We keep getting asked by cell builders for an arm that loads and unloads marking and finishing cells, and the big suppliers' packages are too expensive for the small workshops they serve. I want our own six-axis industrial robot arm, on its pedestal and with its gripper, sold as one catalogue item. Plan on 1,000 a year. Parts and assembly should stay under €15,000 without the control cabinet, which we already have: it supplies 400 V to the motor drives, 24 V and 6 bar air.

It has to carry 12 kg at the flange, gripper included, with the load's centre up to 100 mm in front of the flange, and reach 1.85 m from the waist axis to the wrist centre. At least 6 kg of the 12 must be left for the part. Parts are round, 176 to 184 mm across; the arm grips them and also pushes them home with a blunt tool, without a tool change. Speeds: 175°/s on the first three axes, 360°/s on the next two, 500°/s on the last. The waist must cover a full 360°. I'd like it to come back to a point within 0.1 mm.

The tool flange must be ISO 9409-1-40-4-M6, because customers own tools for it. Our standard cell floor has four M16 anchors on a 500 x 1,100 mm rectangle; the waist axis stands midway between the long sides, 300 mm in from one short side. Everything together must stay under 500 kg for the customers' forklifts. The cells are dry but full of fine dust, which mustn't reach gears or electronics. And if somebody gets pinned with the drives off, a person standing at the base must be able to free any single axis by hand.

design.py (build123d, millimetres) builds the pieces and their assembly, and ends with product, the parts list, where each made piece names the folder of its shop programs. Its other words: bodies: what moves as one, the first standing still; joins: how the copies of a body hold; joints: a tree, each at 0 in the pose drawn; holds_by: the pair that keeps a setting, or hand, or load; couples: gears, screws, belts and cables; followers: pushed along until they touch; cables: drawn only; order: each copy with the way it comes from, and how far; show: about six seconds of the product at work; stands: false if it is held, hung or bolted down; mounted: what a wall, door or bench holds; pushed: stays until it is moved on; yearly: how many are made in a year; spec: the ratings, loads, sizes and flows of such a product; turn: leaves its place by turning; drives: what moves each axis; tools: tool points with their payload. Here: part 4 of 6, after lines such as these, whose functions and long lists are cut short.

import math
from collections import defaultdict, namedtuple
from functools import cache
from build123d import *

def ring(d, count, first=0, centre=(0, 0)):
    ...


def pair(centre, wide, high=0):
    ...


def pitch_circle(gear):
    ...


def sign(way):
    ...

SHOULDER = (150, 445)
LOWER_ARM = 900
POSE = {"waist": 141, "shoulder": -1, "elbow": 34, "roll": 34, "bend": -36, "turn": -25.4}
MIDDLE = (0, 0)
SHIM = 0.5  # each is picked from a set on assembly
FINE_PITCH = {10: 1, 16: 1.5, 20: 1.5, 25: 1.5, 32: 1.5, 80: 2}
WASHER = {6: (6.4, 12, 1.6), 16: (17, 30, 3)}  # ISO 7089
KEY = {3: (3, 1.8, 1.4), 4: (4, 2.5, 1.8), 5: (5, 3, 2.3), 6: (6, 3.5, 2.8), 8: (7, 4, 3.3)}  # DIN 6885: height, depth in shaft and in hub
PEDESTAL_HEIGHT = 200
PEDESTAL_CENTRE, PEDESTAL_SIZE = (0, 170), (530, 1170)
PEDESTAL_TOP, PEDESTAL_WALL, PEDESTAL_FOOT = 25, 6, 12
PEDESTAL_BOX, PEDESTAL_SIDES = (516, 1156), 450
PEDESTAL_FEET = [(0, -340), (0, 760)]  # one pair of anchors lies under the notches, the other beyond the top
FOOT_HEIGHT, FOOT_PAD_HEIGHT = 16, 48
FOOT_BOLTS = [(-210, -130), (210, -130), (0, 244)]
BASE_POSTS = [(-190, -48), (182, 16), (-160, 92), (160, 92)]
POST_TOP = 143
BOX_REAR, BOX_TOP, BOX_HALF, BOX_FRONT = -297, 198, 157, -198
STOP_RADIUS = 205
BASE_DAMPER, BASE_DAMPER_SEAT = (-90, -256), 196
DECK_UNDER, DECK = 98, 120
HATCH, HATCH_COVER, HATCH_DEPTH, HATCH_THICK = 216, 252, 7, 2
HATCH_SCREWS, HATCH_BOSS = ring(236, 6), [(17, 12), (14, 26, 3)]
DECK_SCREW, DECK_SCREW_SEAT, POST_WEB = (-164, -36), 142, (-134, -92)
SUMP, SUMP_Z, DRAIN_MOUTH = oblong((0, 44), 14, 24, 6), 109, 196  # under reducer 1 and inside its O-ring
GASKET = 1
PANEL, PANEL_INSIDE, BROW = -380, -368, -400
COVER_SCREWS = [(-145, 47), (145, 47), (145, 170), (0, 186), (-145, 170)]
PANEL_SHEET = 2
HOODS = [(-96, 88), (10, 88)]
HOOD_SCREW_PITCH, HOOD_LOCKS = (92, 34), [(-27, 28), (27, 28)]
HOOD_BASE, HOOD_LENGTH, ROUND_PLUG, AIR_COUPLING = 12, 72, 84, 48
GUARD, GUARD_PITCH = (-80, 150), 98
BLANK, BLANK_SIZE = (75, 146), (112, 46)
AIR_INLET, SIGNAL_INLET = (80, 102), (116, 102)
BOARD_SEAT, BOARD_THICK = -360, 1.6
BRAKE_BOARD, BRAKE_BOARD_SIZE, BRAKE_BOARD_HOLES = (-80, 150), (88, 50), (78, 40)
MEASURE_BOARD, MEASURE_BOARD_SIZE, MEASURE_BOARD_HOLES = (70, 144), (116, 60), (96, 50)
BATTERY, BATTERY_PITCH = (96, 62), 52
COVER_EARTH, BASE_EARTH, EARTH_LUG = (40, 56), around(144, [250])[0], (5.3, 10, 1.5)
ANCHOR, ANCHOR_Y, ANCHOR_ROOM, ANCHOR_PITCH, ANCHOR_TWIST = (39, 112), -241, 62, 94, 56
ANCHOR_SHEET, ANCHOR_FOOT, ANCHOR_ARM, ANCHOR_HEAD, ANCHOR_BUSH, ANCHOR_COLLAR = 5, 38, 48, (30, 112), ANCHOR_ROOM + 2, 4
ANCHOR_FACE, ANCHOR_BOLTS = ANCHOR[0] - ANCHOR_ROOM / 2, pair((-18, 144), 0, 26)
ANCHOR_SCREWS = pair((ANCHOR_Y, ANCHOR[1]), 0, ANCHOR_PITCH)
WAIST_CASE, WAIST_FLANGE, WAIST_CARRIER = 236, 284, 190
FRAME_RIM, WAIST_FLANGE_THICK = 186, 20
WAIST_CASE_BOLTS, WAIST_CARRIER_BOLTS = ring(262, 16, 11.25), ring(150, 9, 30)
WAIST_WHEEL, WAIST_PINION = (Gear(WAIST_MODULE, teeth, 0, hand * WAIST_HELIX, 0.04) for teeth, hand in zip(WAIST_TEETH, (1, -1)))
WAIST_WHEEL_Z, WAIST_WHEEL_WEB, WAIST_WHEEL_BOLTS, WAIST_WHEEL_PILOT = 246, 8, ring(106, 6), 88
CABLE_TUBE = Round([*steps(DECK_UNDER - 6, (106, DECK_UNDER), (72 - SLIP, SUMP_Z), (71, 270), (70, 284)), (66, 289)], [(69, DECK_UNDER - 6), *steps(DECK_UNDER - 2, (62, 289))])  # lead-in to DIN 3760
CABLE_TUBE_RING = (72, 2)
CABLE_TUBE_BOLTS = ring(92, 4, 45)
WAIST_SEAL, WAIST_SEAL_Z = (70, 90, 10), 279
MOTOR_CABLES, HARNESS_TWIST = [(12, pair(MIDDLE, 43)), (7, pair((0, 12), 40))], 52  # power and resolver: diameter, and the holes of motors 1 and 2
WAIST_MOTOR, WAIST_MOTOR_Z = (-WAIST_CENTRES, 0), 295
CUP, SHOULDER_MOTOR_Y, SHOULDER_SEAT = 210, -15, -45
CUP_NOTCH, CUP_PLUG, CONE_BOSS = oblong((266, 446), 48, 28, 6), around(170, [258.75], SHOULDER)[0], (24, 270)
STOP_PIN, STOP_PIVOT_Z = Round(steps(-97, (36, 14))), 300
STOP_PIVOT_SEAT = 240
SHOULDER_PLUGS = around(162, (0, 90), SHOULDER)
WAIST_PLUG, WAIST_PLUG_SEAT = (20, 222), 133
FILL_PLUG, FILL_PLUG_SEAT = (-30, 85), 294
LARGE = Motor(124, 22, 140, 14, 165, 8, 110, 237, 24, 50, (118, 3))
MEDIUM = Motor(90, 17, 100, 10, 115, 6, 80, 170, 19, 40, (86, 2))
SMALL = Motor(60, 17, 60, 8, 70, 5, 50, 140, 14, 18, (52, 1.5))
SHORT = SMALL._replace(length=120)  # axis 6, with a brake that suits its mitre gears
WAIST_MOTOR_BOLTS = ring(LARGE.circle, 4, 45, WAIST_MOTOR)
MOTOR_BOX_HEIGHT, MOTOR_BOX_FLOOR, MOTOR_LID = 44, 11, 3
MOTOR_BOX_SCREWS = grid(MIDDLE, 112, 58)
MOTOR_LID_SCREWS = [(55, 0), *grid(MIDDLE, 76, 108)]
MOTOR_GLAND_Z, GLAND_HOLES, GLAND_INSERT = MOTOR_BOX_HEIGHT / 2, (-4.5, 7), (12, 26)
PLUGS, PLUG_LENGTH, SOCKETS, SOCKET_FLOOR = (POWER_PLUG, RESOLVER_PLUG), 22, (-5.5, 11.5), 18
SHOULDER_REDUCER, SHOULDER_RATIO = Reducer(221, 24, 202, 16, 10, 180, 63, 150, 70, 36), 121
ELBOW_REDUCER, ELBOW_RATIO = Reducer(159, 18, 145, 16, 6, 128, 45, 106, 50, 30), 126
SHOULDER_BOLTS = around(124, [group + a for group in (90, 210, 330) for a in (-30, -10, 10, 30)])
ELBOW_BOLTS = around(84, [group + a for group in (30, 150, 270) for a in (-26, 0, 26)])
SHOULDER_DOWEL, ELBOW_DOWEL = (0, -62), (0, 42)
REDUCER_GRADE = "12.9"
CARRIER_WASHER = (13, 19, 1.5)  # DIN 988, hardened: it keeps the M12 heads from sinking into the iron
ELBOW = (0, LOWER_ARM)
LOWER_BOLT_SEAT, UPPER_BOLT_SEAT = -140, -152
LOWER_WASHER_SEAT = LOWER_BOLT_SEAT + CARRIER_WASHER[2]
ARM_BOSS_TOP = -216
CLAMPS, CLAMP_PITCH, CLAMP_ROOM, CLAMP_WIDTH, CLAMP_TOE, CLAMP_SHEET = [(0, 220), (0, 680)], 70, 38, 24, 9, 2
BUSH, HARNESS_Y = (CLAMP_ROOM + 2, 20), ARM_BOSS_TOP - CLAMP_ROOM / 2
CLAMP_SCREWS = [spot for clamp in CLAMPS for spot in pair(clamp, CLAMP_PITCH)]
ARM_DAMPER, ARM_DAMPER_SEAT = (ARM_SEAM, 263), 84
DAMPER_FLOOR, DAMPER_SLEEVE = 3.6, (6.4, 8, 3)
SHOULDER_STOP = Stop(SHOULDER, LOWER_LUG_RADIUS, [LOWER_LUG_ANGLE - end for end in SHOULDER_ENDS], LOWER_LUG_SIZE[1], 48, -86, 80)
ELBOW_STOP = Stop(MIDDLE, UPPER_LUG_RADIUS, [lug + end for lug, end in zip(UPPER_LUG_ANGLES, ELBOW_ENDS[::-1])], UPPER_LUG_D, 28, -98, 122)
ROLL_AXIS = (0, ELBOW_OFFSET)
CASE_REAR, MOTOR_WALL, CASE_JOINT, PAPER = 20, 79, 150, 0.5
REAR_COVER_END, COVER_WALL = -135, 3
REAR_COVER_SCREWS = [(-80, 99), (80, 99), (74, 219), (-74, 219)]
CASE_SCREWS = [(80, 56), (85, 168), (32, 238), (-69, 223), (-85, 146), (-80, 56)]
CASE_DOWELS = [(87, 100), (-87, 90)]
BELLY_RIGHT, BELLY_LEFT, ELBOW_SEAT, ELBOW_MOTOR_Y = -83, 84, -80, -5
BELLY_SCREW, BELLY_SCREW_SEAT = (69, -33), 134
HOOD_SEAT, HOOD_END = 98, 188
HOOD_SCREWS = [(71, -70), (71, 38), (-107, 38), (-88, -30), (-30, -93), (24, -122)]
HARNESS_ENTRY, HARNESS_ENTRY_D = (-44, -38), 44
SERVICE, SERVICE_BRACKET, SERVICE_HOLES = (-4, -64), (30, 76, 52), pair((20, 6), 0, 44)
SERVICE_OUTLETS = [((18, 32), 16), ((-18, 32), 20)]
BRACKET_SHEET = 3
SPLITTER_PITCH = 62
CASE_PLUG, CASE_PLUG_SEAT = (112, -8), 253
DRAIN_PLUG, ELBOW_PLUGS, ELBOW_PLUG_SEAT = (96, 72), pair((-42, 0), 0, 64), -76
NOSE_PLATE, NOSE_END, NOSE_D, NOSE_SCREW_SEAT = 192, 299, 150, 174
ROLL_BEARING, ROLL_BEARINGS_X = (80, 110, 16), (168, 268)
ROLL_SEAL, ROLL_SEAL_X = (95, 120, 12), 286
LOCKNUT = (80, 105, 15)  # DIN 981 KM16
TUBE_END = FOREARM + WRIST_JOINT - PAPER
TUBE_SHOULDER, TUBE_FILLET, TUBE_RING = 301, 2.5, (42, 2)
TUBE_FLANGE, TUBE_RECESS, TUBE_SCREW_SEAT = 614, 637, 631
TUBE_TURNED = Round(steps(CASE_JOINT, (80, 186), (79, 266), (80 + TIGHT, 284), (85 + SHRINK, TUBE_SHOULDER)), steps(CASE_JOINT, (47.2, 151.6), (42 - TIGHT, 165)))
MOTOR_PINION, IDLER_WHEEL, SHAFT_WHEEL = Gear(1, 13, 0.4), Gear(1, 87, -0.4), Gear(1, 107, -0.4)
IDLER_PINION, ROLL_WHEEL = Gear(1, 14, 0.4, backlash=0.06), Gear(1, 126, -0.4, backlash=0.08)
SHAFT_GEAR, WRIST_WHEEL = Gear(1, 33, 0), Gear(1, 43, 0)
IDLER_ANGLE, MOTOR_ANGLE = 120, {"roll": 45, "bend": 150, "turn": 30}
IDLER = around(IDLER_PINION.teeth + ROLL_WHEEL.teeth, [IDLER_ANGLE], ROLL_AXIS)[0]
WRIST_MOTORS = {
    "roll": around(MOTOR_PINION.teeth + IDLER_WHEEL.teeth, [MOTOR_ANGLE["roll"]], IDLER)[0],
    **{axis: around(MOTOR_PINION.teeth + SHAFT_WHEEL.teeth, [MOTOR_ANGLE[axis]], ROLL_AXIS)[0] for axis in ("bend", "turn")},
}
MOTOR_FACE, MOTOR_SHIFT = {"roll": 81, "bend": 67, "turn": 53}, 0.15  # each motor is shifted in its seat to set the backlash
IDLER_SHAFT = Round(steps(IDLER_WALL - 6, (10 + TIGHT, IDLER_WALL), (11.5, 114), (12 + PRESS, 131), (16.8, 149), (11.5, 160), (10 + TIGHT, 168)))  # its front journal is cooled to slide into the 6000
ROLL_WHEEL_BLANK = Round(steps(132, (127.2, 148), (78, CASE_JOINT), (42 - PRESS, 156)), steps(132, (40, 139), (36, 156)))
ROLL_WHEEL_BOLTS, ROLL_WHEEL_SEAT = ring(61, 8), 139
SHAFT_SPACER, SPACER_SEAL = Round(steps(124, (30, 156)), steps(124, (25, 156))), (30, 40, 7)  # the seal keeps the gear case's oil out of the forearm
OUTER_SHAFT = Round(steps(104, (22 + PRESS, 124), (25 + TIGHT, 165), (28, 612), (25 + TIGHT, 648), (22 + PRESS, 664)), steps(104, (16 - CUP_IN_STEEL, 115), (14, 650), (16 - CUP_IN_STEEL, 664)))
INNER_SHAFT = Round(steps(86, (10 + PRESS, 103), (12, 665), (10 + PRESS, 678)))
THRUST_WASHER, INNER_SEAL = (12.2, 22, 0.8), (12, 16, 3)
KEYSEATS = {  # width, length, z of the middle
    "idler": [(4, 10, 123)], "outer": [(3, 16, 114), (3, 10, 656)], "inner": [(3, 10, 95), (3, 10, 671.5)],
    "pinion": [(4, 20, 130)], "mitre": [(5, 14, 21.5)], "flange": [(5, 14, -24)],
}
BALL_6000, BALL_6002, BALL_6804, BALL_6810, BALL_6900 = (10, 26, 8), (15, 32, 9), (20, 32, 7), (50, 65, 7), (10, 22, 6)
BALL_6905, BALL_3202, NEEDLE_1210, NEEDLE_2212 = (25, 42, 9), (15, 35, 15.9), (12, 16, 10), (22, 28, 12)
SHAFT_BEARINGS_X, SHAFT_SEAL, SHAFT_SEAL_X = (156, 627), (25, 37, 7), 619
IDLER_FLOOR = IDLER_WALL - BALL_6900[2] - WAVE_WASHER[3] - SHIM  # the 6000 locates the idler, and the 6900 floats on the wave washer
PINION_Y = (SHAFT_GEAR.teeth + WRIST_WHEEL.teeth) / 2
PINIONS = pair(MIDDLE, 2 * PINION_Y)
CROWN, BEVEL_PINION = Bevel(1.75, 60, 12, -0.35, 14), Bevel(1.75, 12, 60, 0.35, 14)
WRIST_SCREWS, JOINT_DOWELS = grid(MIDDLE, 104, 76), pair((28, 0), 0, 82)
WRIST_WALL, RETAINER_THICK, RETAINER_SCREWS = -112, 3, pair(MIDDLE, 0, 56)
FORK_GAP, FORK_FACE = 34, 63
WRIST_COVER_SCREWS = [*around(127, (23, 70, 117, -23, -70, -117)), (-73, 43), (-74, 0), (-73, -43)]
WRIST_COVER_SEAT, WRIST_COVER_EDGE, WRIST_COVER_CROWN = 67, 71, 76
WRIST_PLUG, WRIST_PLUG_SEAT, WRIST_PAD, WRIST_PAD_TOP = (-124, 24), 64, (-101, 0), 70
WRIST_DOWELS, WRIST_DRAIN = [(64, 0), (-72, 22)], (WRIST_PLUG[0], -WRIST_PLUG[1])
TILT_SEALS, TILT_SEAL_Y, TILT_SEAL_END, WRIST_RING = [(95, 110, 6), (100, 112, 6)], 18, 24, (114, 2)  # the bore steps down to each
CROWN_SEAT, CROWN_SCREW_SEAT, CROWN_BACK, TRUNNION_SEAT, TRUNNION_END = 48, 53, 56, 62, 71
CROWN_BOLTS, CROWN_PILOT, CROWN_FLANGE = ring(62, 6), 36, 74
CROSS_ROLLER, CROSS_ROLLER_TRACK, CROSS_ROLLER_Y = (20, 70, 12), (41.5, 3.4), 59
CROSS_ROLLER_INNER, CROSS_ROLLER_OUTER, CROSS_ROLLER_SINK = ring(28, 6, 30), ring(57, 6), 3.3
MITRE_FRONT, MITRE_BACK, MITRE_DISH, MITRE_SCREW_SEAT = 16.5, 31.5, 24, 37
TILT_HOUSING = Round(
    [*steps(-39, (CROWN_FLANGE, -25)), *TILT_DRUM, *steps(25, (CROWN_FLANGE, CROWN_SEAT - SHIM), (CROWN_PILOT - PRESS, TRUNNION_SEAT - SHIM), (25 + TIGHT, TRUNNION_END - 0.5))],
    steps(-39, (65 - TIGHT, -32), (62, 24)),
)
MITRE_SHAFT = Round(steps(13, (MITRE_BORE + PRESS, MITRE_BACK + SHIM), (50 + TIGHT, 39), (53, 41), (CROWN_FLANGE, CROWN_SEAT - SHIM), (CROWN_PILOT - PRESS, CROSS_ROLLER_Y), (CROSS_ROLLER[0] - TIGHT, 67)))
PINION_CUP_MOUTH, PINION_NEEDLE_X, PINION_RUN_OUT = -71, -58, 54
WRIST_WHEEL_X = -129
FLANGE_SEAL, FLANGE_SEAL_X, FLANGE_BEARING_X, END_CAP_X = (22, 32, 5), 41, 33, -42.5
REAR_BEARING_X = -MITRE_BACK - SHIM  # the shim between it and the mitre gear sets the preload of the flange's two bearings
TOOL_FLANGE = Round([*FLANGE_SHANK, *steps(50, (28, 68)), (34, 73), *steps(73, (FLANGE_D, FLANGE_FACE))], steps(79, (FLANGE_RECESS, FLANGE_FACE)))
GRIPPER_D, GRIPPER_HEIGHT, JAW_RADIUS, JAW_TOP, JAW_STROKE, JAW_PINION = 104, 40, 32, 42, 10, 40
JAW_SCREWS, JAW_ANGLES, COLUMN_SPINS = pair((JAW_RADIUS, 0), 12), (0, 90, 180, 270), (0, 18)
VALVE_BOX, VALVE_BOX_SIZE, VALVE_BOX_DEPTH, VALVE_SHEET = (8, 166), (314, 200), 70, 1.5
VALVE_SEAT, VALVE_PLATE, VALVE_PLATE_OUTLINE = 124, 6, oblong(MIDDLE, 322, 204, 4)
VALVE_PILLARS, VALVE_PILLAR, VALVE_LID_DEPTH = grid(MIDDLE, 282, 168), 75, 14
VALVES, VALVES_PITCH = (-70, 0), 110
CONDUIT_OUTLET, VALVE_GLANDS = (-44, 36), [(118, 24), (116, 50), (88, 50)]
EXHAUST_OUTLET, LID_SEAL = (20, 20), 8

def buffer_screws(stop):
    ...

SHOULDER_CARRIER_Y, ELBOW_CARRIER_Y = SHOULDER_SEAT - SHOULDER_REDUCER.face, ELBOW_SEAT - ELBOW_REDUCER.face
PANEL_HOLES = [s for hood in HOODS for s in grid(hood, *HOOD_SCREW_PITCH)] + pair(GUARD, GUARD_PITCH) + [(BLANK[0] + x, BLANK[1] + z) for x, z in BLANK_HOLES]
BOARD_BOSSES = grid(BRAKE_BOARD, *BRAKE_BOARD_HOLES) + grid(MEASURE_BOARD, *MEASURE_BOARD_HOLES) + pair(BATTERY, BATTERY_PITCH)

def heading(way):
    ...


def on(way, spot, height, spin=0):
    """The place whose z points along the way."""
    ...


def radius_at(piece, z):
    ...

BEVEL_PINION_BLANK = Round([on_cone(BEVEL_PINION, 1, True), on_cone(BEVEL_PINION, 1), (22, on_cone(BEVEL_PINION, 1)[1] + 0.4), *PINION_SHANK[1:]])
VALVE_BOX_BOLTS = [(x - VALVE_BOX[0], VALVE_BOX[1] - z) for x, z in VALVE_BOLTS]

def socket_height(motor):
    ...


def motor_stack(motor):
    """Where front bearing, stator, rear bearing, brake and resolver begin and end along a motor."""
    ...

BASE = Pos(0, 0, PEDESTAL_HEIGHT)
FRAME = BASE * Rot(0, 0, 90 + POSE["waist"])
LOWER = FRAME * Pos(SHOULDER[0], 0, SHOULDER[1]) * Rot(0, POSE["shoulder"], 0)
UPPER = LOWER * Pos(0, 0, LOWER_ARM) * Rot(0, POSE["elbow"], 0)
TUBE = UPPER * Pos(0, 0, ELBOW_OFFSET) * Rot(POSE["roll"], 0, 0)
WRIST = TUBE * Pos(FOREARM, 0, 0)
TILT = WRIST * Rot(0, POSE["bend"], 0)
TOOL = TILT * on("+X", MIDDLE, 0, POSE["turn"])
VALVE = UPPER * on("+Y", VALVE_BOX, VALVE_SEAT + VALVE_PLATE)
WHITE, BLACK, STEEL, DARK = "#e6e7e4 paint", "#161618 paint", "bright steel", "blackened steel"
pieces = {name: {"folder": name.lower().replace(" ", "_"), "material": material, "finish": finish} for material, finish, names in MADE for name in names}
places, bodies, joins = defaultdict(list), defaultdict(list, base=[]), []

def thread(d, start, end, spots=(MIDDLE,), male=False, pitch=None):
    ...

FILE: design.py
def buy(name, sold_as, finish, material=None, grams=None, threads=None):
    entry = {"bought": sold_as, "finish": finish, "material": material, "grams": grams, "threads": threads}
    pieces[name] = {key: value for key, value in entry.items() if value}
    return name


def by(sizes):
    return "x".join(f"{size:g}" for size in sizes)


MOTORS = {
    LARGE: ("Large motor", "AC servo motor 400 V 2.5 kW, 12 N m at 2000 rpm, 4500 rpm at most, with shaft seal, resolver, thermistor and 24 V spring brake", 14000),
    MEDIUM: ("Medium motor", "AC servo motor 400 V 1.2 kW, 3.8 N m, 4500 rpm, with shaft seal, resolver, thermistor and 24 V spring brake", 5500),
    SMALL: ("Small motor", "AC servo motor 400 V 0.4 kW, 1.3 N m, 5000 rpm, with short keyed shaft, front bearing for 450 N at 42 mm, shaft seal, resolver, thermistor and 24 V spring brake of 1.3 N m", 1800),
    SHORT: ("Short motor", "AC servo motor 400 V 0.2 kW, 0.64 N m, 5000 rpm, with short keyed shaft, shaft seal, resolver, thermistor and 24 V spring brake of 0.64 N m", 1400),
}
MOTOR_PARTS = [("case", WHITE, "aluminium", 0.2), ("stator", "copper", "steel", 0.38), ("rotor", STEEL, "steel", 0.24), ("brake", DARK, "steel", 0.12), ("resolver", "brass", "steel", 0.02), ("bearing", STEEL, "steel", 0.02)]
for size, sold_as, grams in MOTORS.values():
    for part, finish, material, share in MOTOR_PARTS:
        buy(f"{size} {part}", sold_as, finish, material, round(grams * share))
pieces["Large motor case"]["threads"] = thread(5, LARGE.length, LARGE.length - 10, MOTOR_BOX_SCREWS)
pieces["Large motor rotor"]["threads"] = thread(8, -LARGE.reach, 20 - LARGE.reach)
for joint, sold_as, masses, taps in (
    ("Waist", "hollow two-stage cycloidal reducer 52:1, 980 N m, with main bearings and lip seal", (8000, 11500, 1500), thread(12, DECK, DECK + 22, WAIST_CARRIER_BOLTS)),
    ("Shoulder", "two-stage cycloidal reducer 121:1, 1225 N m, with main bearings and lip seal", (5000, 8900, 450), thread(12, SHOULDER_REDUCER.face, SHOULDER_REDUCER.face - 18, SHOULDER_BOLTS)),
    ("Elbow", "two-stage cycloidal reducer 126:1, 412 N m, with main bearings and lip seal", (2400, 3900, 550), thread(10, ELBOW_REDUCER.face, ELBOW_REDUCER.face - 18, ELBOW_BOLTS)),
):
    for part, finish, grams in zip(("case", "carrier", "input"), (WHITE, DARK, STEEL), masses):
        buy(f"{joint} reducer {part}", sold_as, finish, "steel", grams, taps if part == "carrier" else None)
pieces["Waist reducer input"]["threads"] = thread(6, WAIST_WHEEL_Z, WAIST_WHEEL_Z - 10, WAIST_WHEEL_BOLTS)
for part, finish, material, grams in (("body", "#55524e paint", "aluminium", 800), ("pinion", STEEL, "steel", 200), ("jaw", DARK, "steel", 50), ("sensor", "#9a9896 plastic", "PA6", 4)):
    buy("Gripper " + part, "pneumatic four-jaw centric gripper, rotary cylinder with rack and pinion, 6 bar, 400 N and 10 mm a jaw, with 24 V magnetic position sensor", finish, material, grams)
pieces["Gripper jaw"]["threads"] = thread(5, JAW_TOP, JAW_TOP - 13, JAW_SCREWS)
ENTRY = {d: thread(d, 0, -10, male=True, pitch=FINE_PITCH[d]) for d in (16, 20, 25, 32)}
buy("Motor plug", "keyed latching power plug, 6 poles, 600 V 20 A", "black plastic", "PA6", 8)
buy("Resolver plug", "keyed latching signal plug, 8 poles, 50 V 2 A", "#e0e1de plastic", "PA6", 3)
for side, grams, taps in (("inner", 85, thread(3, 0, CROSS_ROLLER[2], CROSS_ROLLER_INNER)), ("outer", 205, None)):
    buy("Cross roller " + side, "bolted crossed roller bearing 20 x 70 x 12, static 8.35 kN", STEEL, "bearing steel 100Cr6", grams, taps)
buy("Panel socket", "heavy rectangular connector, bulkhead housing with 32-pole male insert and coding bushes, code A, 500 V 25 A", "#8b8d8f paint", "aluminium", 190, thread(5, HOOD_BASE, 2, HOOD_LOCKS))
buy("Connector hood", "heavy rectangular connector, screw-locked hood with 32-pole female insert, coding pins, code A, and M32 gland, 500 V 25 A", "#8b8d8f paint", "aluminium", 330)
buy("Signal socket", "heavy rectangular connector, bulkhead housing with 40-pole female insert and coding bushes, code B, 250 V 10 A", "#8b8d8f paint", "aluminium", 190, thread(5, HOOD_BASE, 2, HOOD_LOCKS))
buy("Signal hood", "heavy rectangular connector, screw-locked hood with 40-pole male insert, coding pins, code B, and M32 gland, 250 V 10 A", "#8b8d8f paint", "aluminium", 330)
buy("Round socket", "circular signal socket, 19 poles, M20 panel mount", "nickel-plated", "brass", 45, ENTRY[20] + thread(20, 8, 16, male=True, pitch=1))
buy("Signal plug", "circular signal plug, 19 poles, grey", "#9a9896 plastic", "PA6", 50, thread(20, 0, 10, pitch=1))
buy("Customer plug", "circular signal plug, 19 poles, black", "black plastic", "PA6", 50, thread(20, 0, 10, pitch=1))
buy("Air coupling", "bulkhead air coupling M16 x 1.5 for 8 mm hose", "brass", "brass", 55, ENTRY[16])
buy("Motor gland", "cable gland M32 x 1.5, for sealing inserts of 26 mm, IP68", "#e0e1de plastic", "PA6", 27, ENTRY[32])
buy("Gland insert", "slit two-hole sealing insert 26 x 14, for cables of 12 and 7 mm, nbr", "grey rubber", "rubber NBR", 6)
buy("Box gland", "cable gland M16 x 1.5", "black plastic", "PA6", 8, ENTRY[16])
buy("Conduit fitting", "swivelling conduit fitting M25 x 1.5, size 28", "black plastic", "PA6", 35, ENTRY[25])
buy("Harness splitter", "moulded bulkhead distribution block, 2 cables in, 8 leads out, 500 V 10 A", "black plastic", "PA6", 90)
buy("Battery", "lithium primary battery pack 7.2 V 3.6 Ah, pulse type for 0.5 A, with protection and plug", "#2a4f9a plastic", "PVC", 130)
buy("Valve terminal", "pneumatic valve terminal, four 5/2 solenoid valves 24 V 1 W, with sensor inputs and one collected exhaust port", "aluminium", "aluminium", 700)
buy("Exhaust silencer", "bulkhead exhaust silencer M16 x 1.5, sintered bronze, for 8 mm hose", "brass", "brass", 50, ENTRY[16])
buy("Pillar", "hexagon standoff M5 x 75, male-female, steel", "zinc steel", "steel", 32, thread(5, 0, -7, male=True) + thread(5, VALVE_PILLAR, VALVE_PILLAR - 12))
buy("Oil plug", "screw plug DIN908 M10x1, steel, hexagon socket 5, with bonded seal", WHITE, "steel", 7, thread(10, 0, -8, male=True, pitch=1))
buy("Blanking screw", "screw plug DIN908 M10x1, steel, hexagon socket 5", WHITE, "steel", 7, thread(10, 0, -8, male=True, pitch=1))  # in the spare holes for the user's equipment
buy("Drain screw", "taper screw plug DIN906 M16x1.5, steel, hexagon socket 8", WHITE, "steel", 12, ENTRY[16])
buy("Magnetic plug", "magnetic drain plug DIN908 M20x1.5, steel, hexagon socket 10, with bonded seal", DARK, "steel", 42, thread(20, 0, -14, male=True, pitch=FINE_PITCH[20]))
buy("Relief valve", "gear case pressure relief plug M10x1", "brass", "brass", 14, thread(10, 0, -8, male=True, pitch=1))
buy("Blind plug", "protection plug M12", "black plastic", "PA6", 3, thread(12, 0, -10, male=True))
buy("End cap", "sealing end cap 32 x 5, nbr", "black rubber", "rubber", 6)
buy("Locknut", "locknut DIN981 KM16, M80 x 2, self-locking", STEEL, "steel", 400, thread(80, 0, LOCKNUT[2], pitch=FINE_PITCH[80]))
buy("Thrust washer", "thrust washer 12 x 22, bronze", "bronze", "phosphor bronze", 2)
buy("Wave washer", "wave spring washer for bearing 608, 21.6 x 17.8 x 0.3, 30 N", STEEL, "spring steel", 0.28)
pieces["Wave washer"]["flexible"] = True
buy("Cable tie", "cable tie 4.8 x 300, black", "black plastic", "PA6", 2)
pieces["Cable tie"]["flexible"] = True
buy("Damper sleeve", "spacer sleeve 6.4 x 8 x 3, steel", "zinc steel", "steel", 0.5)
buy("Earth lug", "crimp ring terminal M5 with toothed washer", "brass", "brass", 0.7)
buy("Pinion washer", "shaft end washer 8.4 x 32 x 3", DARK, "steel", 18)
buy("Carrier washer", "support washer DIN988 S 13 x 19 x 1.5, hardened to 44 HRC", DARK, "steel", 1.8)
buy("Thumb screw", "knurled thumb screw M4x10, steel, head 16 mm", "zinc steel", "steel", 9, thread(4, 0, -10, male=True))


# ---- Order of assembly: each step places its copies on a body and names them
def copies(piece, body, where):
    names = [f"{piece}-{len(places[piece]) + k + 1}" for k in range(len(where))]
    places[piece] += where
    bodies[body] += names
    return names


def along(frame, way="+Z"):
    return list((frame * Pos(heading(way) if isinstance(way, str) else Vector(way).normalized())).position - frame.position)


def step(bench, names, frame, way="+Z", travel=120):
    bench.append({"put": names, "from": along(frame, way), "travel": travel})
    return names


def put(bench, piece, body, where, way="+Z", travel=120, join=None):
    """way: where it comes from, in the piece's own axes. join: (copy, kind)."""
    where = where if isinstance(where, list) else [where]
    names = step(bench, copies(piece, body, where), where[0], way, travel)
    joins.extend([name, *join] for name in names if join)
    return names[0]


def detour(bench, *moves):
    """The last step comes in by straight moves (frame, way, length), listed from its place outward."""
    bench[-1] = {"put": bench[-1]["put"], "path": [[c * length for c in along(frame, way)] for frame, way, length in moves]}


def bring(bench, name, group, frame, way, travel):
    bench.append({"group": name, "steps": group})
    step(bench, ["@" + name], frame, way, travel)


def screws(bench, body, frame, way, spots, height, d, length, head="Cap", painted=False, grade=""):
    standard, finish = {"Cap": ("ISO4762", DARK if d > 8 or grade else "zinc steel"), "Button": ("ISO7380", "zinc steel"), "Countersunk": ("ISO10642", DARK)}[head]
    piece = buy(f"{head} screw M{d}x{length}", f"{standard} M{d}x{length} {grade}".strip(), WHITE if painted else finish)
    return put(bench, piece, body, [frame * on(way, spot, height) for spot in spots], travel=length + 120)


def washers(bench, body, where, d):
    put(bench, buy(f"Washer M{d}", f"ISO7089 M{d}", DARK), body, where)


def damper(bench, body, seat, piece="Damper", length=16):
    """The screw tightens on a steel sleeve, and its washer squeezes the rubber."""
    put(bench, piece, body, seat)
    put(bench, "Damper sleeve", body, seat)
    washers(bench, body, seat * Pos(0, 0, DAMPER_SLEEVE[2]), 6)
    screws(bench, body, seat, "+Z", [MIDDLE], DAMPER_SLEEVE[2] + WASHER[6][2], 6, length, "Button")


def end_stops(bench, body, frame, stop, piece):
    for spot, angle, way in zip(buffer_screws(stop), stop.angles, (90, -90)):
        damper(bench, body, frame * on("-Y", spot, stop.seat, angle + way), piece, 12)


def shim(bench, body, where, bore, outside, way="+Z"):
    put(bench, buy(f"Shim {bore}x{outside}", f"shim ring DIN988 {bore} x {outside} x {SHIM}", STEEL, "steel", round((outside ** 2 - bore ** 2) * SHIM * 0.0061, 2)), body, where, way)


def crown(bench, body, shaft):
    put(bench, "Crown shim", body, shaft * Pos(0, 0, CROWN_SEAT - SHIM))
    put(bench, "Crown wheel", body, shaft * Pos(0, 0, PINION_Y))
    screws(bench, body, shaft, "+Z", CROWN_BOLTS, CROWN_SCREW_SEAT, 5, 12)


def earth_stud(bench, seat):
    put(bench, "Earth lug", "base", seat)
    screws(bench, "base", seat, "+Z", [MIDDLE], EARTH_LUG[2], 5, 8)


def bearing(bench, number, sizes, where, inner, outer, way="+Z"):
    """inner and outer: (body, the copy that the ring is pressed on, or None if it slides)."""
    listed = number in ("6000", "6002", "6804", "6900")
    sold_as = f"BEARING {number}" if listed else f"ball bearing {number}, {by(sizes)}"
    names = []
    for side, share, (body, seat) in (("inner", 0.3, inner), ("outer", 0.7, outer)):
        grams = None if listed else round(share * (sizes[1] ** 2 - sizes[0] ** 2) * sizes[2] * 0.0044)
        names += copies(buy(f"Bearing {number} {side}", sold_as, STEEL, "bearing steel 100Cr6", grams), body, [where])
        if seat:
            joins.append([names[-1], seat, "press"])
    step(bench, names, where, way, 200)


def needles(bench, sizes, body, where, seat):
    piece = buy(f"Needle bearing {by(sizes)}", f"drawn cup needle bearing HK{sizes[0]}{sizes[2]}, {by(sizes)}", STEEL, "bearing steel 100Cr6", round(sizes[0] * sizes[2] / 22))
    put(bench, piece, body, where, join=(seat, "press"))


def lip_seal(bench, sizes, body, where, seat, way):
    piece = buy(f"Shaft seal {by(sizes)}", f"rotary shaft seal {by(sizes)}, type A, nbr", "black rubber", "rubber NBR", round((sizes[1] ** 2 - sizes[0] ** 2) * sizes[2] / 700))
    put(bench, piece, body, where, way, 160, (seat, "press"))


def o_ring(bench, sizes, body, face):
    put(bench, buy(f"O ring {by(sizes)}", f"ORING {by(sizes)}", "black rubber", "rubber NBR"), body, face * Pos(0, 0, 0.4 * sizes[1]), travel=160)


def key(bench, body, shaft, piece, seat, on_shaft):
    width, length, z = seat
    name = buy(f"Key {width}x{length}", f"parallel key DIN6885 A {width} x {KEY[width][0]} x {length}, steel C45", STEEL, "steel C45", round(width * width * length * 0.0074, 1))
    put(bench, name, body, shaft * on("+X", (0, z), radius_at(piece, z) - KEY[width][1], 90), "+Z", 6, (on_shaft, "press"))


def dowels(bench, body, frame, way, spots, height, d, length, seat):
    put(bench, buy(f"Dowel {d}x{length}", f"ISO2338 {d}x{length}", STEEL), body, [frame * on(way, spot, height) for spot in spots], join=(seat, "press"))


def panel_nut(bench, body, where, d):
    put(bench, buy(f"Panel nut {d}x{d + 4}", f"panel locknut M{d} x 1.5", "nickel-plated", "brass", d // 4, thread(d, 0, 3.5, pitch=FINE_PITCH[d])), body, where, travel=14)


def motor_unit(bench, motor, where, body, rotor, spin=0):
    size, (front, _, rear, _, _) = MOTORS[motor][0], motor_stack(motor)
    names = [name for part in ("case", "stator", "brake", "resolver") for name in copies(f"{size} {part}", body, [where])]
    names += copies(f"{size} bearing", body, [where * Pos(0, 0, z) for z in (front[0], rear[0])]) + copies(f"{size} rotor", rotor, [where * Rot(0, 0, spin)])
    step(bench, names, where)
    for plug, y in zip(("Motor plug", "Resolver plug"), SOCKETS):
        put(bench, plug, body, where * on("-X", (y, socket_height(motor)), SOCKET_FLOOR), travel=20, join=(names[0], "snap"))
    return names[-1]


def motor_box(bench, seat):
    where = seat * Pos(0, 0, GASKET)
    put(bench, "Motor box gasket", "frame", seat)
    put(bench, "Motor box", "frame", where)
    screws(bench, "frame", where, "+Z", MOTOR_BOX_SCREWS, MOTOR_BOX_FLOOR, 5, 20)
    gland = where * on("-X", (0, MOTOR_GLAND_Z), 1 - LARGE.flats / 2)
    body = put(bench, "Motor gland", "frame", gland, travel=15)
    put(bench, "Gland insert", "frame", gland, travel=20, join=(body, "press"))
    put(bench, "Motor lid gasket", "frame", where * Pos(0, 0, MOTOR_BOX_HEIGHT))
    put(bench, "Motor lid", "frame", where * Pos(0, 0, MOTOR_BOX_HEIGHT + GASKET))
    screws(bench, "frame", where, "+Z", MOTOR_LID_SCREWS, MOTOR_BOX_HEIGHT + GASKET + MOTOR_LID, 4, 12)


def in_mesh(gear, mate, mate_angle, toward):
    """The angle at which a gear meshes with its mate, from which it lies in the direction toward."""
    return toward + 180 + (180 + (toward - mate_angle) * mate.teeth) / gear.teeth


# Axis 1: the reducer goes under the frame, and both onto the base
waist = []
put(waist, "Frame", "frame", FRAME)
lip_seal(waist, WAIST_SEAL, "frame", FRAME * on("-Z", MIDDLE, WAIST_SEAL_Z + WAIST_SEAL[2]), "Frame-1", "+Z")
put(waist, "Stop pin", "stop pin", FRAME * Pos(STOP_RADIUS, 0, STOP_PIVOT_Z), "-Z")
screws(waist, "frame", FRAME, "+X", [(0, STOP_PIVOT_Z)], STOP_PIVOT_SEAT, 10, 70)
unit = []
step(unit, copies("Waist reducer case", "frame", [FRAME]) + copies("Waist reducer carrier", "base", [BASE]) + copies("Waist reducer input", "waist wheel", [FRAME]), FRAME)
put(unit, "Waist wheel", "waist wheel", FRAME * Pos(0, 0, WAIST_WHEEL_Z))
screws(unit, "waist wheel", FRAME, "+Z", WAIST_WHEEL_BOLTS, WAIST_WHEEL_Z + WAIST_WHEEL_WEB, 6, 16)
o_ring(waist, (WAIST_CASE + 4, 3), "frame", FRAME * on("-Z", MIDDLE, FRAME_RIM))
bring(waist, "reducer 1", unit, FRAME, "-Z", 150)
screws(waist, "frame", FRAME, "-Z", WAIST_CASE_BOLTS, FRAME_RIM - WAIST_FLANGE_THICK, 10, 35, painted=True, grade=REDUCER_GRADE)

foot = []
put(foot, "Base", "base", BASE)
o_ring(foot, LARGE.seal, "base", BASE * Pos(0, 0, DECK))
damper(foot, "base", BASE * on("+Z", BASE_DAMPER, BASE_DAMPER_SEAT))
put(foot, "Blind plug", "base", BASE * on("+Z", BASE_POSTS[0], POST_TOP))
put(foot, "Blanking screw", "base", BASE * on("+Z", DECK_SCREW, DECK_SCREW_SEAT))
put(foot, "Drain screw", "base", BASE * on("+Y", (0, SUMP_Z), DRAIN_MOUTH))
bring(foot, "waist", waist, BASE, "+Z", 150)
put(foot, "Carrier washer", "base", [BASE * on("-Z", spot, DECK_UNDER) for spot in WAIST_CARRIER_BOLTS])
screws(foot, "base", BASE, "-Z", WAIST_CARRIER_BOLTS, DECK_UNDER - CARRIER_WASHER[2], 12, 40, grade=REDUCER_GRADE)
o_ring(foot, CABLE_TUBE_RING, "base", BASE * on("-Z", MIDDLE, DECK_UNDER + 0.8 * CABLE_TUBE_RING[1]))
put(foot, "Cable tube", "base", BASE, "-Z", 320)
screws(foot, "base", BASE, "-Z", CABLE_TUBE_BOLTS, CABLE_TUBE.outside[0][1], 5, 16)
earth_stud(foot, BASE * on("-Z", BASE_EARTH, DECK_UNDER))
put(foot, "Base gasket", "base", BASE * on("-Z", MIDDLE, HATCH_DEPTH))
put(foot, "Base cover", "base", BASE * on("-Z", MIDDLE, HATCH_DEPTH - GASKET))
screws(foot, "base", BASE, "-Z", HATCH_SCREWS, HATCH_DEPTH - GASKET - HATCH_THICK, 5, 10, "Button")

# The pedestal is MAG welded, and the base bolted to it
order, stand = [], []
put(stand, "Pedestal foot", "base", [Pos(*spot) for spot in PEDESTAL_FEET])
WALL_Z = (PEDESTAL_HEIGHT - PEDESTAL_TOP + PEDESTAL_FOOT) / 2
for k, way in enumerate(("-Y", "+Y")):
    put(stand, "Pedestal end", "base", on(way, (0, WALL_Z), PEDESTAL_CENTRE[1] + sign(way) * (PEDESTAL_BOX[1] / 2 - PEDESTAL_WALL)), join=(f"Pedestal foot-{k + 1}", "weld"))
for way in ("-X", "+X"):
    wall = put(stand, "Pedestal side", "base", on(way, (PEDESTAL_CENTRE[1], WALL_Z), sign(way) * (PEDESTAL_SIDES / 2 - PEDESTAL_WALL)))
    joins += [[wall, other, "weld"] for other in ("Pedestal end-1", "Pedestal end-2", "Pedestal foot-1", "Pedestal foot-2", "Pedestal top-1")]
put(stand, "Pedestal top", "base", BASE * Pos(*PEDESTAL_CENTRE, -PEDESTAL_TOP))
joins += [["Pedestal top-1", f"Pedestal end-{k}", "weld"] for k in (1, 2)]
order += stand
put(order, "Guide sleeve", "base", [BASE * Pos(*spot) for spot in FOOT_BOLTS[:2]])
bring(order, "foot", foot, BASE, "+Z", 60)
washers(order, "base", [BASE * Pos(*spot, FOOT_PAD_HEIGHT) for spot in FOOT_BOLTS], 16)
screws(order, "base", BASE, "+Z", FOOT_BOLTS, FOOT_PAD_HEIGHT + WASHER[16][2], 16, 75)

# Motor 1 with its pinion
MOTOR_1, unit = FRAME * on("+Z", WAIST_MOTOR, WAIST_MOTOR_Z, -90), []
spin = in_mesh(WAIST_PINION, WAIST_WHEEL, 0, 180) + 90
motor_unit(unit, LARGE, MOTOR_1, "frame", "waist rotor", spin)
shaft = MOTOR_1 * Rot(0, 0, spin) * Rot(180, 0, 0)
put(unit, "Waist pinion", "waist rotor", shaft)
put(unit, "Pinion washer", "waist rotor", shaft * Pos(0, 0, LARGE.reach + 1))
screws(unit, "waist rotor", shaft, "+Z", [MIDDLE], LARGE.reach + 4, 8, 20)
o_ring(order, LARGE.seal, "frame", MOTOR_1)
bring(order, "motor 1", unit, MOTOR_1, "+Z", 360)
detour(order, (MOTOR_1, "+Z", 24), (MOTOR_1, "+Z", 336))

order[-1].update(lead=math.pi * pitch_circle(WAIST_PINION) / math.tan(math.radians(WAIST_PINION.helix)), at=list(MOTOR_1.position))  # the helical teeth screw into mesh
for spots, length in ((WAIST_MOTOR_BOLTS[::3], 25), (WAIST_MOTOR_BOLTS[1:3], 35)):
    screws(order, "frame", FRAME, "+Z", spots, WAIST_MOTOR_Z + LARGE.thick, 8, length, painted=True)
motor_box(order, MOTOR_1 * Pos(0, 0, LARGE.length))
put(order, "Oil plug", "frame", [FRAME * on("+Y", WAIST_PLUG, WAIST_PLUG_SEAT), *[FRAME * on("+Y", spot, SHOULDER_MOTOR_Y) for spot in SHOULDER_PLUGS]])
put(order, "Oil plug", "frame", FRAME * on("+Z", FILL_PLUG, FILL_PLUG_SEAT), travel=330)

# Axis 2
MOTOR_2, REDUCER_2, unit = FRAME * on("+Y", SHOULDER, SHOULDER_MOTOR_Y), FRAME * on("-Y", SHOULDER, SHOULDER_SEAT), []
end_stops(order, "frame", FRAME, SHOULDER_STOP, "Shoulder buffer")
put(order, "Magnetic plug", "frame", FRAME * on("+Y", CUP_PLUG, SHOULDER_MOTOR_Y))
o_ring(order, (SHOULDER_REDUCER.body + 2, 2), "frame", REDUCER_2)
reducer = []  # each reducer takes its dowel on the press, with an anvil behind the carrier
step(reducer, copies("Shoulder reducer case", "frame", [REDUCER_2]) + copies("Shoulder reducer carrier", "lower arm", [LOWER * on("-Y", MIDDLE, SHOULDER_SEAT)]) + copies("Shoulder reducer input", "shoulder rotor", [REDUCER_2]), REDUCER_2)
dowels(reducer, "lower arm", LOWER, "-Y", [SHOULDER_DOWEL], SHOULDER_CARRIER_Y + 12, 10, 24, "Shoulder reducer carrier-1")
bring(order, "reducer 2", reducer, REDUCER_2, "+Z", 160)
screws(order, "frame", REDUCER_2, "+Z", ring(SHOULDER_REDUCER.circle, SHOULDER_REDUCER.bolts), SHOULDER_REDUCER.thick, 10, 40, grade=REDUCER_GRADE)
motor_unit(unit, LARGE, MOTOR_2, "frame", "shoulder rotor")
o_ring(order, LARGE.seal, "frame", MOTOR_2)
bring(order, "motor 2", unit, MOTOR_2, "+Z", 220)
screws(order, "frame", MOTOR_2, "+Z", ring(LARGE.circle, 4, 45), LARGE.thick, 8, 25, painted=True)
motor_box(order, MOTOR_2 * Pos(0, 0, LARGE.length))
put(order, "Lower arm", "lower arm", LOWER, "-Y")
put(order, "Carrier washer", "lower arm", [LOWER * on("-Y", spot, LOWER_WASHER_SEAT) for spot in SHOULDER_BOLTS])
screws(order, "lower arm", LOWER, "-Y", SHOULDER_BOLTS, LOWER_BOLT_SEAT, 12, 40, grade=REDUCER_GRADE)
damper(order, "lower arm", LOWER * on("+X", ARM_DAMPER, ARM_DAMPER_SEAT))

# The two concentric drive shafts
PINION_SPIN = 180 / BEVEL_PINION.teeth
SHAFT_SPIN = in_mesh(SHAFT_GEAR, WRIST_WHEEL, -PINION_SPIN, 180)
SHAFTS, shafts = TUBE * on("+X", MIDDLE, 0, SHAFT_SPIN), []
put(shafts, "Outer shaft", "outer shaft", SHAFTS)
needles(shafts, NEEDLE_1210, "outer shaft", SHAFTS * on("-Z", MIDDLE, OUTER_SHAFT.inside[1][1]), "Outer shaft-1")
lip_seal(shafts, INNER_SEAL, "outer shaft", SHAFTS * on("+Z", MIDDLE, OUTER_SHAFT.inside[-2][1]), "Outer shaft-1", "+Z")
needles(shafts, NEEDLE_1210, "outer shaft", SHAFTS * on("+Z", MIDDLE, OUTER_SHAFT.inside[-2][1] + INNER_SEAL[2]), "Outer shaft-1")
bearing(shafts, "6905 2RS", BALL_6905, SHAFTS * Pos(0, 0, SHAFT_BEARINGS_X[0]), ("outer shaft", "Outer shaft-1"), ("forearm", "Forearm tube-1"), "-Z")

# Axis 4: the tube in its housing, with the gears on its rear end
nose = []
put(nose, "Tube housing", "arm housing", UPPER)
bearing(nose, "71916", ROLL_BEARING, TUBE * on("+X", MIDDLE, ROLL_BEARINGS_X[1]), ("forearm", "Forearm tube-1"), ("arm housing", "Tube housing-1"))
lip_seal(nose, ROLL_SEAL, "arm housing", UPPER * on("-X", ROLL_AXIS, ROLL_SEAL_X + ROLL_SEAL[2]), "Tube housing-1", "-Z")
unit = []
put(unit, "Forearm tube", "forearm", TUBE)
put(unit, "Seal sleeve", "forearm", TUBE * on("+X", MIDDLE, 0), "-Z", 170, ("Forearm tube-1", "press"))
bring(nose, "tube", unit, TUBE, "+X", 170)
put(nose, "Bearing spacer", "forearm", TUBE * on("+X", MIDDLE, 0), "-Z", 130)
bearing(nose, "71916", ROLL_BEARING, TUBE * on("+X", MIDDLE, ROLL_BEARINGS_X[0]), ("forearm", None), ("arm housing", "Tube housing-1"), "-Z")
put(nose, "Locknut", "forearm", TUBE * on("-X", MIDDLE, ROLL_BEARINGS_X[0]))
lip_seal(nose, SHAFT_SEAL, "forearm", TUBE * on("+X", MIDDLE, SHAFT_SEAL_X), "Forearm tube-1", "+Z")
bring(nose, "drive shaft", shafts, TUBE, "-X", 560)
bearing(nose, "6905", BALL_6905, SHAFTS * Pos(0, 0, SHAFT_BEARINGS_X[1]), ("outer shaft", "Outer shaft-1"), ("forearm", None))
bearing(nose, "6000", BALL_6000, UPPER * on("+X", IDLER, IDLER_SHAFT.outside[-2][1]), ("idler", "Idler shaft-1"), ("arm housing", "Tube housing-1"), "-Z")
o_ring(nose, TUBE_RING, "forearm", TUBE * on("-X", MIDDLE, TUBE_TURNED.inside[1][1]))
put(nose, "Roll wheel", "forearm", TUBE * on("+X", MIDDLE, 0), "-Z")
screws(nose, "forearm", TUBE, "-X", ROLL_WHEEL_BOLTS, ROLL_WHEEL_SEAT, 6, 25)
IDLER_SPIN = in_mesh(IDLER_PINION, ROLL_WHEEL, POSE["roll"], IDLER_ANGLE)
shaft, unit = UPPER * on("+X", IDLER, 0, IDLER_SPIN), []
put(unit, "Idler shaft", "idler", shaft)
key(unit, "idler", shaft, IDLER_SHAFT, KEYSEATS["idler"][0], "Idler shaft-1")
put(unit, "Idler wheel", "idler", shaft, "-Z", join=("Idler shaft-1", "press"))
bearing(unit, "6900", BALL_6900, shaft * Pos(0, 0, IDLER_SHAFT.outside[0][1]), ("idler", "Idler shaft-1"), ("arm housing", None), "-Z")
bring(nose, "idler", unit, UPPER, "-X", 120)
put(nose, "Shaft spacer", "outer shaft", SHAFTS, "-Z", join=("Outer shaft-1", "press"))
lip_seal(nose, SPACER_SEAL, "forearm", TUBE * on("-X", MIDDLE, ROLL_WHEEL_BLANK.inside[1][1]), "Roll wheel-1", "+Z")
for seat, wheel, way in zip(KEYSEATS["outer"], ("Bend wheel", "Outer gear"), ("-Z", "+Z")):
    key(nose, "outer shaft", SHAFTS, OUTER_SHAFT, seat, "Outer shaft-1")
    put(nose, wheel, "outer shaft", SHAFTS, way, join=("Outer shaft-1", "press"))
put(nose, "Inner shaft", "inner shaft", SHAFTS, "+Z", 620)
for seat, wheel, way, z in zip(KEYSEATS["inner"], ("Turn wheel", "Inner gear"), ("-Z", "+Z"), (INNER_SHAFT.outside[1][1], INNER_SHAFT.outside[-2][1] - THRUST_WASHER[2])):
    put(nose, "Thrust washer", "inner shaft", SHAFTS * Pos(0, 0, z), way)
    key(nose, "inner shaft", SHAFTS, INNER_SHAFT, seat, "Inner shaft-1")
    put(nose, wheel, "inner shaft", SHAFTS, way, join=("Inner shaft-1", "press"))

# The wrist is loaded through the open arm of its fork
wrist = []
put(wrist, "Wrist fork", "forearm", WRIST)
shaft, unit = WRIST * on("-Y", MIDDLE, 0), []
where = shaft * Pos(0, 0, CROSS_ROLLER_Y)  # this bearing holds the mitre shaft square, as the second trunnion of axis 5
step(wrist, copies("Cross roller inner", "mitre shaft", [where]) + copies("Cross roller outer", "forearm", [where]), WRIST, "+Y", 150)
screws(wrist, "forearm", where, "-Z", CROSS_ROLLER_OUTER, CROSS_ROLLER_SINK, 3, 14)
put(unit, "Mitre shaft", "mitre shaft", shaft)
crown(unit, "mitre shaft", shaft)
bearing(unit, "6810", BALL_6810, shaft * Pos(0, 0, -TILT_HOUSING.inside[1][1]), ("mitre shaft", "Mitre shaft-1"), ("tilt housing", "Tilt housing-1"), "-Z")
shim(unit, "mitre shaft", shaft * Pos(0, 0, MITRE_BACK), 15, 21, "-Z")
key(unit, "mitre shaft", shaft, MITRE_SHAFT, KEYSEATS["mitre"][0], "Mitre shaft-1")
bring(wrist, "mitre shaft", unit, WRIST, "+Y", 150)
screws(wrist, "mitre shaft", shaft, "-Z", CROSS_ROLLER_INNER, MITRE_SCREW_SEAT, 3, 30)
put(wrist, "Mitre gear", "mitre shaft", shaft, "-Z", join=("Mitre shaft-1", "press"))
lip_seal(wrist, TILT_SEALS[0], "forearm", WRIST * on("-Y", MIDDLE, -TILT_SEAL_Y), "Wrist fork-1", "-Z")
shaft, unit = TILT * on("+Y", MIDDLE, 0), []
put(unit, "Tilt housing", "tilt housing", shaft)
bearing(unit, "6002", BALL_6002, TOOL * on("-Z", MIDDLE, REAR_BEARING_X), ("flange", "Tool flange-1"), ("tilt housing", "Tilt housing-1"))
shim(unit, "flange", TOOL * Pos(0, 0, REAR_BEARING_X), 15, 21)
put(unit, "Mitre gear", "flange", TOOL * on("-Z", MIDDLE, 0), join=("Tool flange-1", "press"))  # on a mandrel, which the flange's shank pushes out
detour(unit, (TILT, "+X", 16), (TILT, "-Y", 70))
bearing(unit, "6804", BALL_6804, TOOL * Pos(0, 0, FLANGE_BEARING_X), ("flange", "Tool flange-1"), ("tilt housing", "Tilt housing-1"))
lip_seal(unit, FLANGE_SEAL, "tilt housing", TOOL * on("-Z", MIDDLE, FLANGE_SEAL_X + FLANGE_SEAL[2]), "Tilt housing-1", "-Z")
bring(wrist, "tilt housing", unit, WRIST, "+Y", 130)
unit = []
put(unit, "Tool flange", "flange", TOOL)
key(unit, "flange", TOOL, TOOL_FLANGE, KEYSEATS["flange"][0], "Tool flange-1")
bring(wrist, "flange", unit, TOOL, "+Z", 130)
put(wrist, "Clamp washer", "flange", TOOL * on("-Z", MIDDLE, REAR_BEARING_X - BALL_6002[2]))
screws(wrist, "flange", TOOL, "-Z", [MIDDLE], REAR_BEARING_X - BALL_6002[2] - 4, 6, 12, "Countersunk")
put(wrist, "End cap", "tilt housing", TOOL * on("-Z", MIDDLE, END_CAP_X), join=("Tilt housing-1", "press"))
lip_seal(wrist, TILT_SEALS[1], "forearm", WRIST * on("+Y", MIDDLE, TILT_SEAL_Y), "Wrist fork-1", "+Z")
for body, spot in zip(("turn pinion", "bend pinion"), PINIONS):
    pinion, unit = WRIST * on("-X", spot, 0, PINION_SPIN), []
    name = put(unit, "Bevel pinion", body, pinion)
    needles(unit, NEEDLE_2212, "forearm", pinion * Pos(0, 0, -PINION_NEEDLE_X), "Wrist fork-1")
    put(unit, "Pinion spacer", "forearm", pinion)
    shim(unit, body, pinion * Pos(0, 0, -WRIST_WALL - BALL_3202[2] - SHIM), 15, 21)
    bearing(unit, "3202", BALL_3202, pinion * Pos(0, 0, -WRIST_WALL - BALL_3202[2]), (body, name), ("forearm", "Wrist fork-1"))
    key(unit, body, pinion, BEVEL_PINION_BLANK, KEYSEATS["pinion"][0], name)
    bring(wrist, body, unit, WRIST, "-X", 130)
put(wrist, "Bearing retainer", "forearm", WRIST * on("-X", MIDDLE, WRIST_WALL))
screws(wrist, "forearm", WRIST, "-X", RETAINER_SCREWS, WRIST_WALL - RETAINER_THICK, 5, 12, "Button")
put(wrist, "Wrist wheel", "turn pinion", WRIST * on("-X", PINIONS[0], WRIST_WHEEL_X, PINION_SPIN), join=("Bevel pinion-1", "press"))
put(wrist, "Wrist wheel", "bend pinion", WRIST * on("+X", PINIONS[1], WRIST_WHEEL_X, -PINION_SPIN), "-Z", join=("Bevel pinion-2", "press"))
crown(wrist, "tilt housing", shaft)
shim(wrist, "tilt housing", shaft * Pos(0, 0, TRUNNION_SEAT - SHIM), 25, 35)  # it preloads the two bearings of the tilt housing
bearing(wrist, "6905", BALL_6905, shaft * Pos(0, 0, TRUNNION_SEAT), ("tilt housing", "Tilt housing-1"), ("forearm", "Wrist cover-1"))
o_ring(wrist, WRIST_RING, "forearm", WRIST * on("+Y", MIDDLE, FORK_FACE - 0.8 * WRIST_RING[1]))
dowels(wrist, "forearm", WRIST, "+Y", WRIST_DOWELS, FORK_FACE - 6, 4, 10, "Wrist fork-1")
put(wrist, "Wrist cover", "forearm", WRIST, "+Y")
screws(wrist, "forearm", WRIST, "+Y", WRIST_COVER_SCREWS, WRIST_COVER_SEAT, 5, 14, painted=True)  # they hold by 2 d; the one over the pinion goes through, and is set with thread sealant
put(wrist, "Oil plug", "forearm", WRIST * on("+Y", WRIST_PLUG, WRIST_PLUG_SEAT))
put(wrist, "Oil plug", "forearm", WRIST * on("-Y", WRIST_DRAIN, -WRIST_PLUG_SEAT))

# The upper arm is built on a bench
upper, WRIST_MOTOR_PLACES = [], {}
put(upper, "Arm housing", "arm housing", UPPER)
dowels(upper, "arm housing", UPPER, "+X", CASE_DOWELS, CASE_JOINT - 10, 6, 20, "Arm housing-1")
put(upper, "Case gasket", "arm housing", UPPER * on("+X", MIDDLE, CASE_JOINT - PAPER))
shim(upper, "arm housing", UPPER * on("+X", IDLER, IDLER_FLOOR), 16, 22)
put(upper, "Wave washer", "arm housing", UPPER * on("+X", IDLER, IDLER_FLOOR + SHIM))
bring(upper, "forearm", nose, UPPER, "+X", 120)
screws(upper, "arm housing", UPPER, "+X", CASE_SCREWS, NOSE_SCREW_SEAT, 8, 40, painted=True)
for axis, wheel, angle, turn in (("roll", IDLER_WHEEL, IDLER_SPIN, -90), ("bend", SHAFT_WHEEL, POSE["roll"] + SHAFT_SPIN, 180), ("turn", SHAFT_WHEEL, POSE["roll"] + SHAFT_SPIN, 0)):
    where = WRIST_MOTOR_PLACES[axis] = UPPER * on("-X", WRIST_MOTORS[axis], MOTOR_FACE[axis], turn)
    spin, unit = in_mesh(MOTOR_PINION, wheel, angle, MOTOR_ANGLE[axis]), []
    shaft = UPPER * on("+X", WRIST_MOTORS[axis], MOTOR_FACE[axis], spin)
    rotor = motor_unit(unit, SHORT if axis == "turn" else SMALL, where, "arm housing", axis + " rotor", -spin - turn)
    put(unit, "Motor pinion", axis + " rotor", shaft, join=(rotor, "press"))
    o_ring(upper, SMALL.seal, "arm housing", where)
    bring(upper, axis + " motor", unit, where, "+Z", 260)
    screws(upper, "arm housing", where, "+Z", ring(SMALL.circle, 4, 45), SMALL.thick, 5, 20)
put(upper, "Blanking screw", "arm housing", UPPER * on("+X", BELLY_SCREW, BELLY_SCREW_SEAT))
put(upper, "Relief valve", "arm housing", UPPER * on("+Z", CASE_PLUG, CASE_PLUG_SEAT))
dowels(upper, "forearm", TUBE, "+X", JOINT_DOWELS, TUBE_END - 10, 8, 20, "Forearm tube-1")
put(upper, "Wrist gasket", "forearm", TUBE * on("+X", MIDDLE, TUBE_END))
bring(upper, "wrist", wrist, WRIST, "+X", 60)
for spots, side in ((WRIST_SCREWS[:2], "+Z"), (WRIST_SCREWS[2:], "-Z")):
    screws(upper, "forearm", TUBE, "-X", spots, TUBE_SCREW_SEAT, 8, 30)
    detour(upper, (TUBE, "-X", 60), (TUBE, side, 250))
MOTOR_3, REDUCER_3, unit = UPPER * on("+Y", MIDDLE, ELBOW_MOTOR_Y, -90), UPPER * on("-Y", MIDDLE, ELBOW_SEAT), []
o_ring(upper, (ELBOW_REDUCER.body + 2, 2), "arm housing", REDUCER_3)
reducer = []
step(reducer, copies("Elbow reducer case", "arm housing", [REDUCER_3]) + copies("Elbow reducer carrier", "lower arm", [LOWER * on("-Y", ELBOW, ELBOW_SEAT)]) + copies("Elbow reducer input", "elbow rotor", [REDUCER_3]), REDUCER_3)
dowels(reducer, "lower arm", LOWER * Pos(0, 0, LOWER_ARM), "-Y", [ELBOW_DOWEL], ELBOW_CARRIER_Y + 10, 8, 20, "Elbow reducer carrier-1")
bring(upper, "reducer 3", reducer, REDUCER_3, "+Z", 120)
screws(upper, "arm housing", REDUCER_3, "+Z", ring(ELBOW_REDUCER.circle, ELBOW_REDUCER.bolts), ELBOW_REDUCER.thick, 6, 30, grade=REDUCER_GRADE)
end_stops(upper, "arm housing", UPPER, ELBOW_STOP, "Elbow buffer")
put(upper, "Oil plug", "arm housing", UPPER * on("-Y", DRAIN_PLUG, ELBOW_STOP.seat))
put(upper, "Oil plug", "arm housing", [UPPER * on("-X", spot, ELBOW_PLUG_SEAT) for spot in ELBOW_PLUGS])

# Axis 3, the harness and the covers
bring(order, "upper arm", upper, UPPER, "+Y", 60)
screws(order, "lower arm", LOWER * Pos(0, 0, LOWER_ARM), "-Y", ELBOW_BOLTS, UPPER_BOLT_SEAT, 10, 35, painted=True, grade=REDUCER_GRADE)
motor_unit(unit, MEDIUM, MOTOR_3, "arm housing", "elbow rotor", 90)
o_ring(order, MEDIUM.seal, "arm housing", MOTOR_3)
bring(order, "motor 3", unit, MOTOR_3, "+Z", 190)
screws(order, "arm housing", MOTOR_3, "+Z", ring(MEDIUM.circle, 4, 45), MEDIUM.thick, 6, 20)
put(order, "Harness grommet", "frame", FRAME, join=("Frame-1", "snap"))
detour(order, (FRAME, "+Z", 25), (FRAME, (-1, -2, 0), 400))
for _, z in CLAMPS:
    step(order, copies("Harness bush", "lower arm", [LOWER * on("+Z", (0, HARNESS_Y), z - BUSH[1] / 2, HARNESS_TWIST)]), LOWER, "-Y")
put(order, "Harness clamp", "lower arm", [LOWER * on("-Y", spot, ARM_BOSS_TOP) for spot in CLAMPS])
joins += [[f"Harness clamp-{k}", f"Harness bush-{k}", "clamp"] for k in (1, 2)]
screws(order, "lower arm", LOWER, "-Y", CLAMP_SCREWS, ARM_BOSS_TOP - CLAMP_SHEET, 6, 16)
SPLITTER, BRACKET = (UPPER * on("+X", spot, CASE_JOINT - PAPER) for spot in (HARNESS_ENTRY, SERVICE))
put(order, "Harness splitter", "arm housing", SPLITTER)
screws(order, "arm housing", SPLITTER, "+Z", pair(MIDDLE, 0, SPLITTER_PITCH), 3, 5, 12)
put(order, "Service bracket", "arm housing", BRACKET)
screws(order, "arm housing", BRACKET, "+Z", SERVICE_HOLES, BRACKET_SHEET, 6, 12)
for (spot, d), piece in zip(SERVICE_OUTLETS, ("Air coupling", "Round socket")):
    put(order, piece, "arm housing", BRACKET * on("+X", spot, BRACKET_SHEET))
    panel_nut(order, "arm housing", BRACKET * on("-X", spot, 0), d)
put(order, "Customer plug", "arm housing", BRACKET * on("+X", SERVICE_OUTLETS[1][0], BRACKET_SHEET + 8))
put(order, "Rear gasket", "arm housing", UPPER * on("+X", MIDDLE, CASE_REAR), "-Z", 180)
put(order, "Rear cover", "arm housing", UPPER, "-X", 180)
screws(order, "arm housing", UPPER, "-X", REAR_COVER_SCREWS, CASE_REAR - COVER_WALL, 5, 12)
put(order, "Hood gasket", "arm housing", UPPER * on("-Y", MIDDLE, HOOD_SEAT), "-Z")
put(order, "Elbow hood", "arm housing", UPPER, "+Y")
screws(order, "arm housing", UPPER, "+Y", HOOD_SCREWS, HOOD_SEAT + COVER_WALL, 5, 12)

# The connector cover, with both boards and the battery
cover = []
put(cover, "Connector cover", "base", BASE)
put(cover, "Brake board", "base", BASE * on("-Y", BRAKE_BOARD, BOARD_SEAT + BOARD_THICK), "-Z")
put(cover, "Measurement board", "base", BASE * on("+Y", MEASURE_BOARD, BOARD_SEAT))
screws(cover, "base", BASE, "+Y", BOARD_BOSSES[:8], BOARD_SEAT + BOARD_THICK, 3, 8)
put(cover, "Battery", "base", BASE * on("+Y", BATTERY, BOARD_SEAT))
screws(cover, "base", BASE, "+Y", BOARD_BOSSES[8:], BOARD_SEAT + 2, 3, 8)
earth_stud(cover, BASE * on("+Y", COVER_EARTH, BOARD_SEAT))
for piece, spot in zip(("Signal socket", "Panel socket"), HOODS):
    put(cover, piece, "base", BASE * on("-Y", spot, PANEL))
screws(cover, "base", BASE, "-Y", PANEL_HOLES[:8], PANEL - 5, 4, 12)
put(cover, "Guard gasket", "base", BASE * on("-Y", GUARD, PANEL))
put(cover, "Guard plate", "base", BASE * on("-Y", GUARD, PANEL - GASKET))  # it is unscrewed to press the brake release buttons
put(cover, "Thumb screw", "base", [BASE * on("-Y", spot, PANEL - GASKET - PANEL_SHEET) for spot in PANEL_HOLES[8:10]])
put(cover, "Blanking plate", "base", BASE * on("-Y", BLANK, PANEL))
screws(cover, "base", BASE, "-Y", PANEL_HOLES[10:], PANEL - PANEL_SHEET, 4, 8, "Button")
put(cover, "Air coupling", "base", BASE * on("-Y", AIR_INLET, PANEL))
put(cover, "Round socket", "base", BASE * on("-Y", SIGNAL_INLET, PANEL))
put(cover, "Anchor bracket", "base", BASE, "+Y")
screws(cover, "base", BASE, "+Y", ANCHOR_BOLTS, BOARD_SEAT + ANCHOR_SHEET, 6, 16)
step(cover, copies("Anchor bush", "base", [BASE * on("+Y", ANCHOR, ANCHOR_Y - CLAMP_WIDTH / 2)]), BASE, "+X")
put(cover, "Anchor clamp", "base", BASE * on("+X", (ANCHOR_Y, ANCHOR[1]), ANCHOR_FACE, 90), join=("Anchor bush-1", "clamp"))
screws(cover, "base", BASE, "+X", ANCHOR_SCREWS, ANCHOR_FACE + CLAMP_SHEET, 5, 8)
put(order, "Connector gasket", "base", BASE * on("-Y", MIDDLE, BOX_REAR))
bring(order, "connector cover", cover, BASE, "-Y", 100)
screws(order, "base", BASE, "-Y", COVER_SCREWS, PANEL + 4, 6, 90)
for piece, spot in zip(("Signal hood", "Connector hood"), HOODS):
    put(order, piece, "base", BASE * on("-Y", spot, PANEL - HOOD_BASE))
screws(order, "base", BASE, "-Y", [(u + x, v + z) for u, v in HOODS for x, z in HOOD_LOCKS], PANEL - HOOD_BASE - 8, 5, 16)
put(order, "Signal plug", "base", BASE * on("-Y", SIGNAL_INLET, PANEL - 8))

# The valve box, and the conduit's holder at the tool
put(order, "Valve plate", "arm housing", VALVE * Pos(0, 0, -VALVE_PLATE))
put(order, "Valve box", "arm housing", VALVE)
screws(order, "arm housing", VALVE, "+Z", VALVE_BOX_BOLTS, VALVE_SHEET, 8, 20)
put(order, "Valve terminal", "arm housing", VALVE * Pos(*VALVES, VALVE_SHEET))
screws(order, "arm housing", VALVE, "+Z", pair(VALVES, VALVES_PITCH), VALVE_SHEET + 8, 5, 16)
CONDUIT_START = VALVE * on("+X", CONDUIT_OUTLET, VALVE_BOX_SIZE[0] / 2)
put(order, "Conduit fitting", "arm housing", CONDUIT_START)
panel_nut(order, "arm housing", VALVE * on("-X", CONDUIT_OUTLET, VALVE_BOX_SIZE[0] / 2 - VALVE_SHEET), 25)
put(order, "Exhaust silencer", "arm housing", VALVE * on("-X", EXHAUST_OUTLET, -VALVE_BOX_SIZE[0] / 2))
panel_nut(order, "arm housing", VALVE * on("+X", EXHAUST_OUTLET, VALVE_SHEET - VALVE_BOX_SIZE[0] / 2), 16)
detour(order, (VALVE, "+X", 14), (VALVE, "+Z", 120))
put(order, "Box gland", "arm housing", [VALVE * on("+Y", spot, VALVE_BOX_SIZE[1] / 2) for spot in VALVE_GLANDS], travel=14)
panel_nut(order, "arm housing", [VALVE * on("-Y", spot, VALVE_BOX_SIZE[1] / 2 - VALVE_SHEET) for spot in VALVE_GLANDS], 16)
detour(order, (VALVE, "-Y", 14), (VALVE, "+Z", 120))
put(order, "Pillar", "arm housing", [VALVE * Pos(*spot, VALVE_SHEET) for spot in VALVE_PILLARS])
put(order, "Lid seal", "arm housing", VALVE * Pos(0, 0, VALVE_BOX_DEPTH))
put(order, "Valve lid", "arm housing", VALVE * on("-Z", MIDDLE, VALVE_PILLAR + 2 * VALVE_SHEET), "-Z")
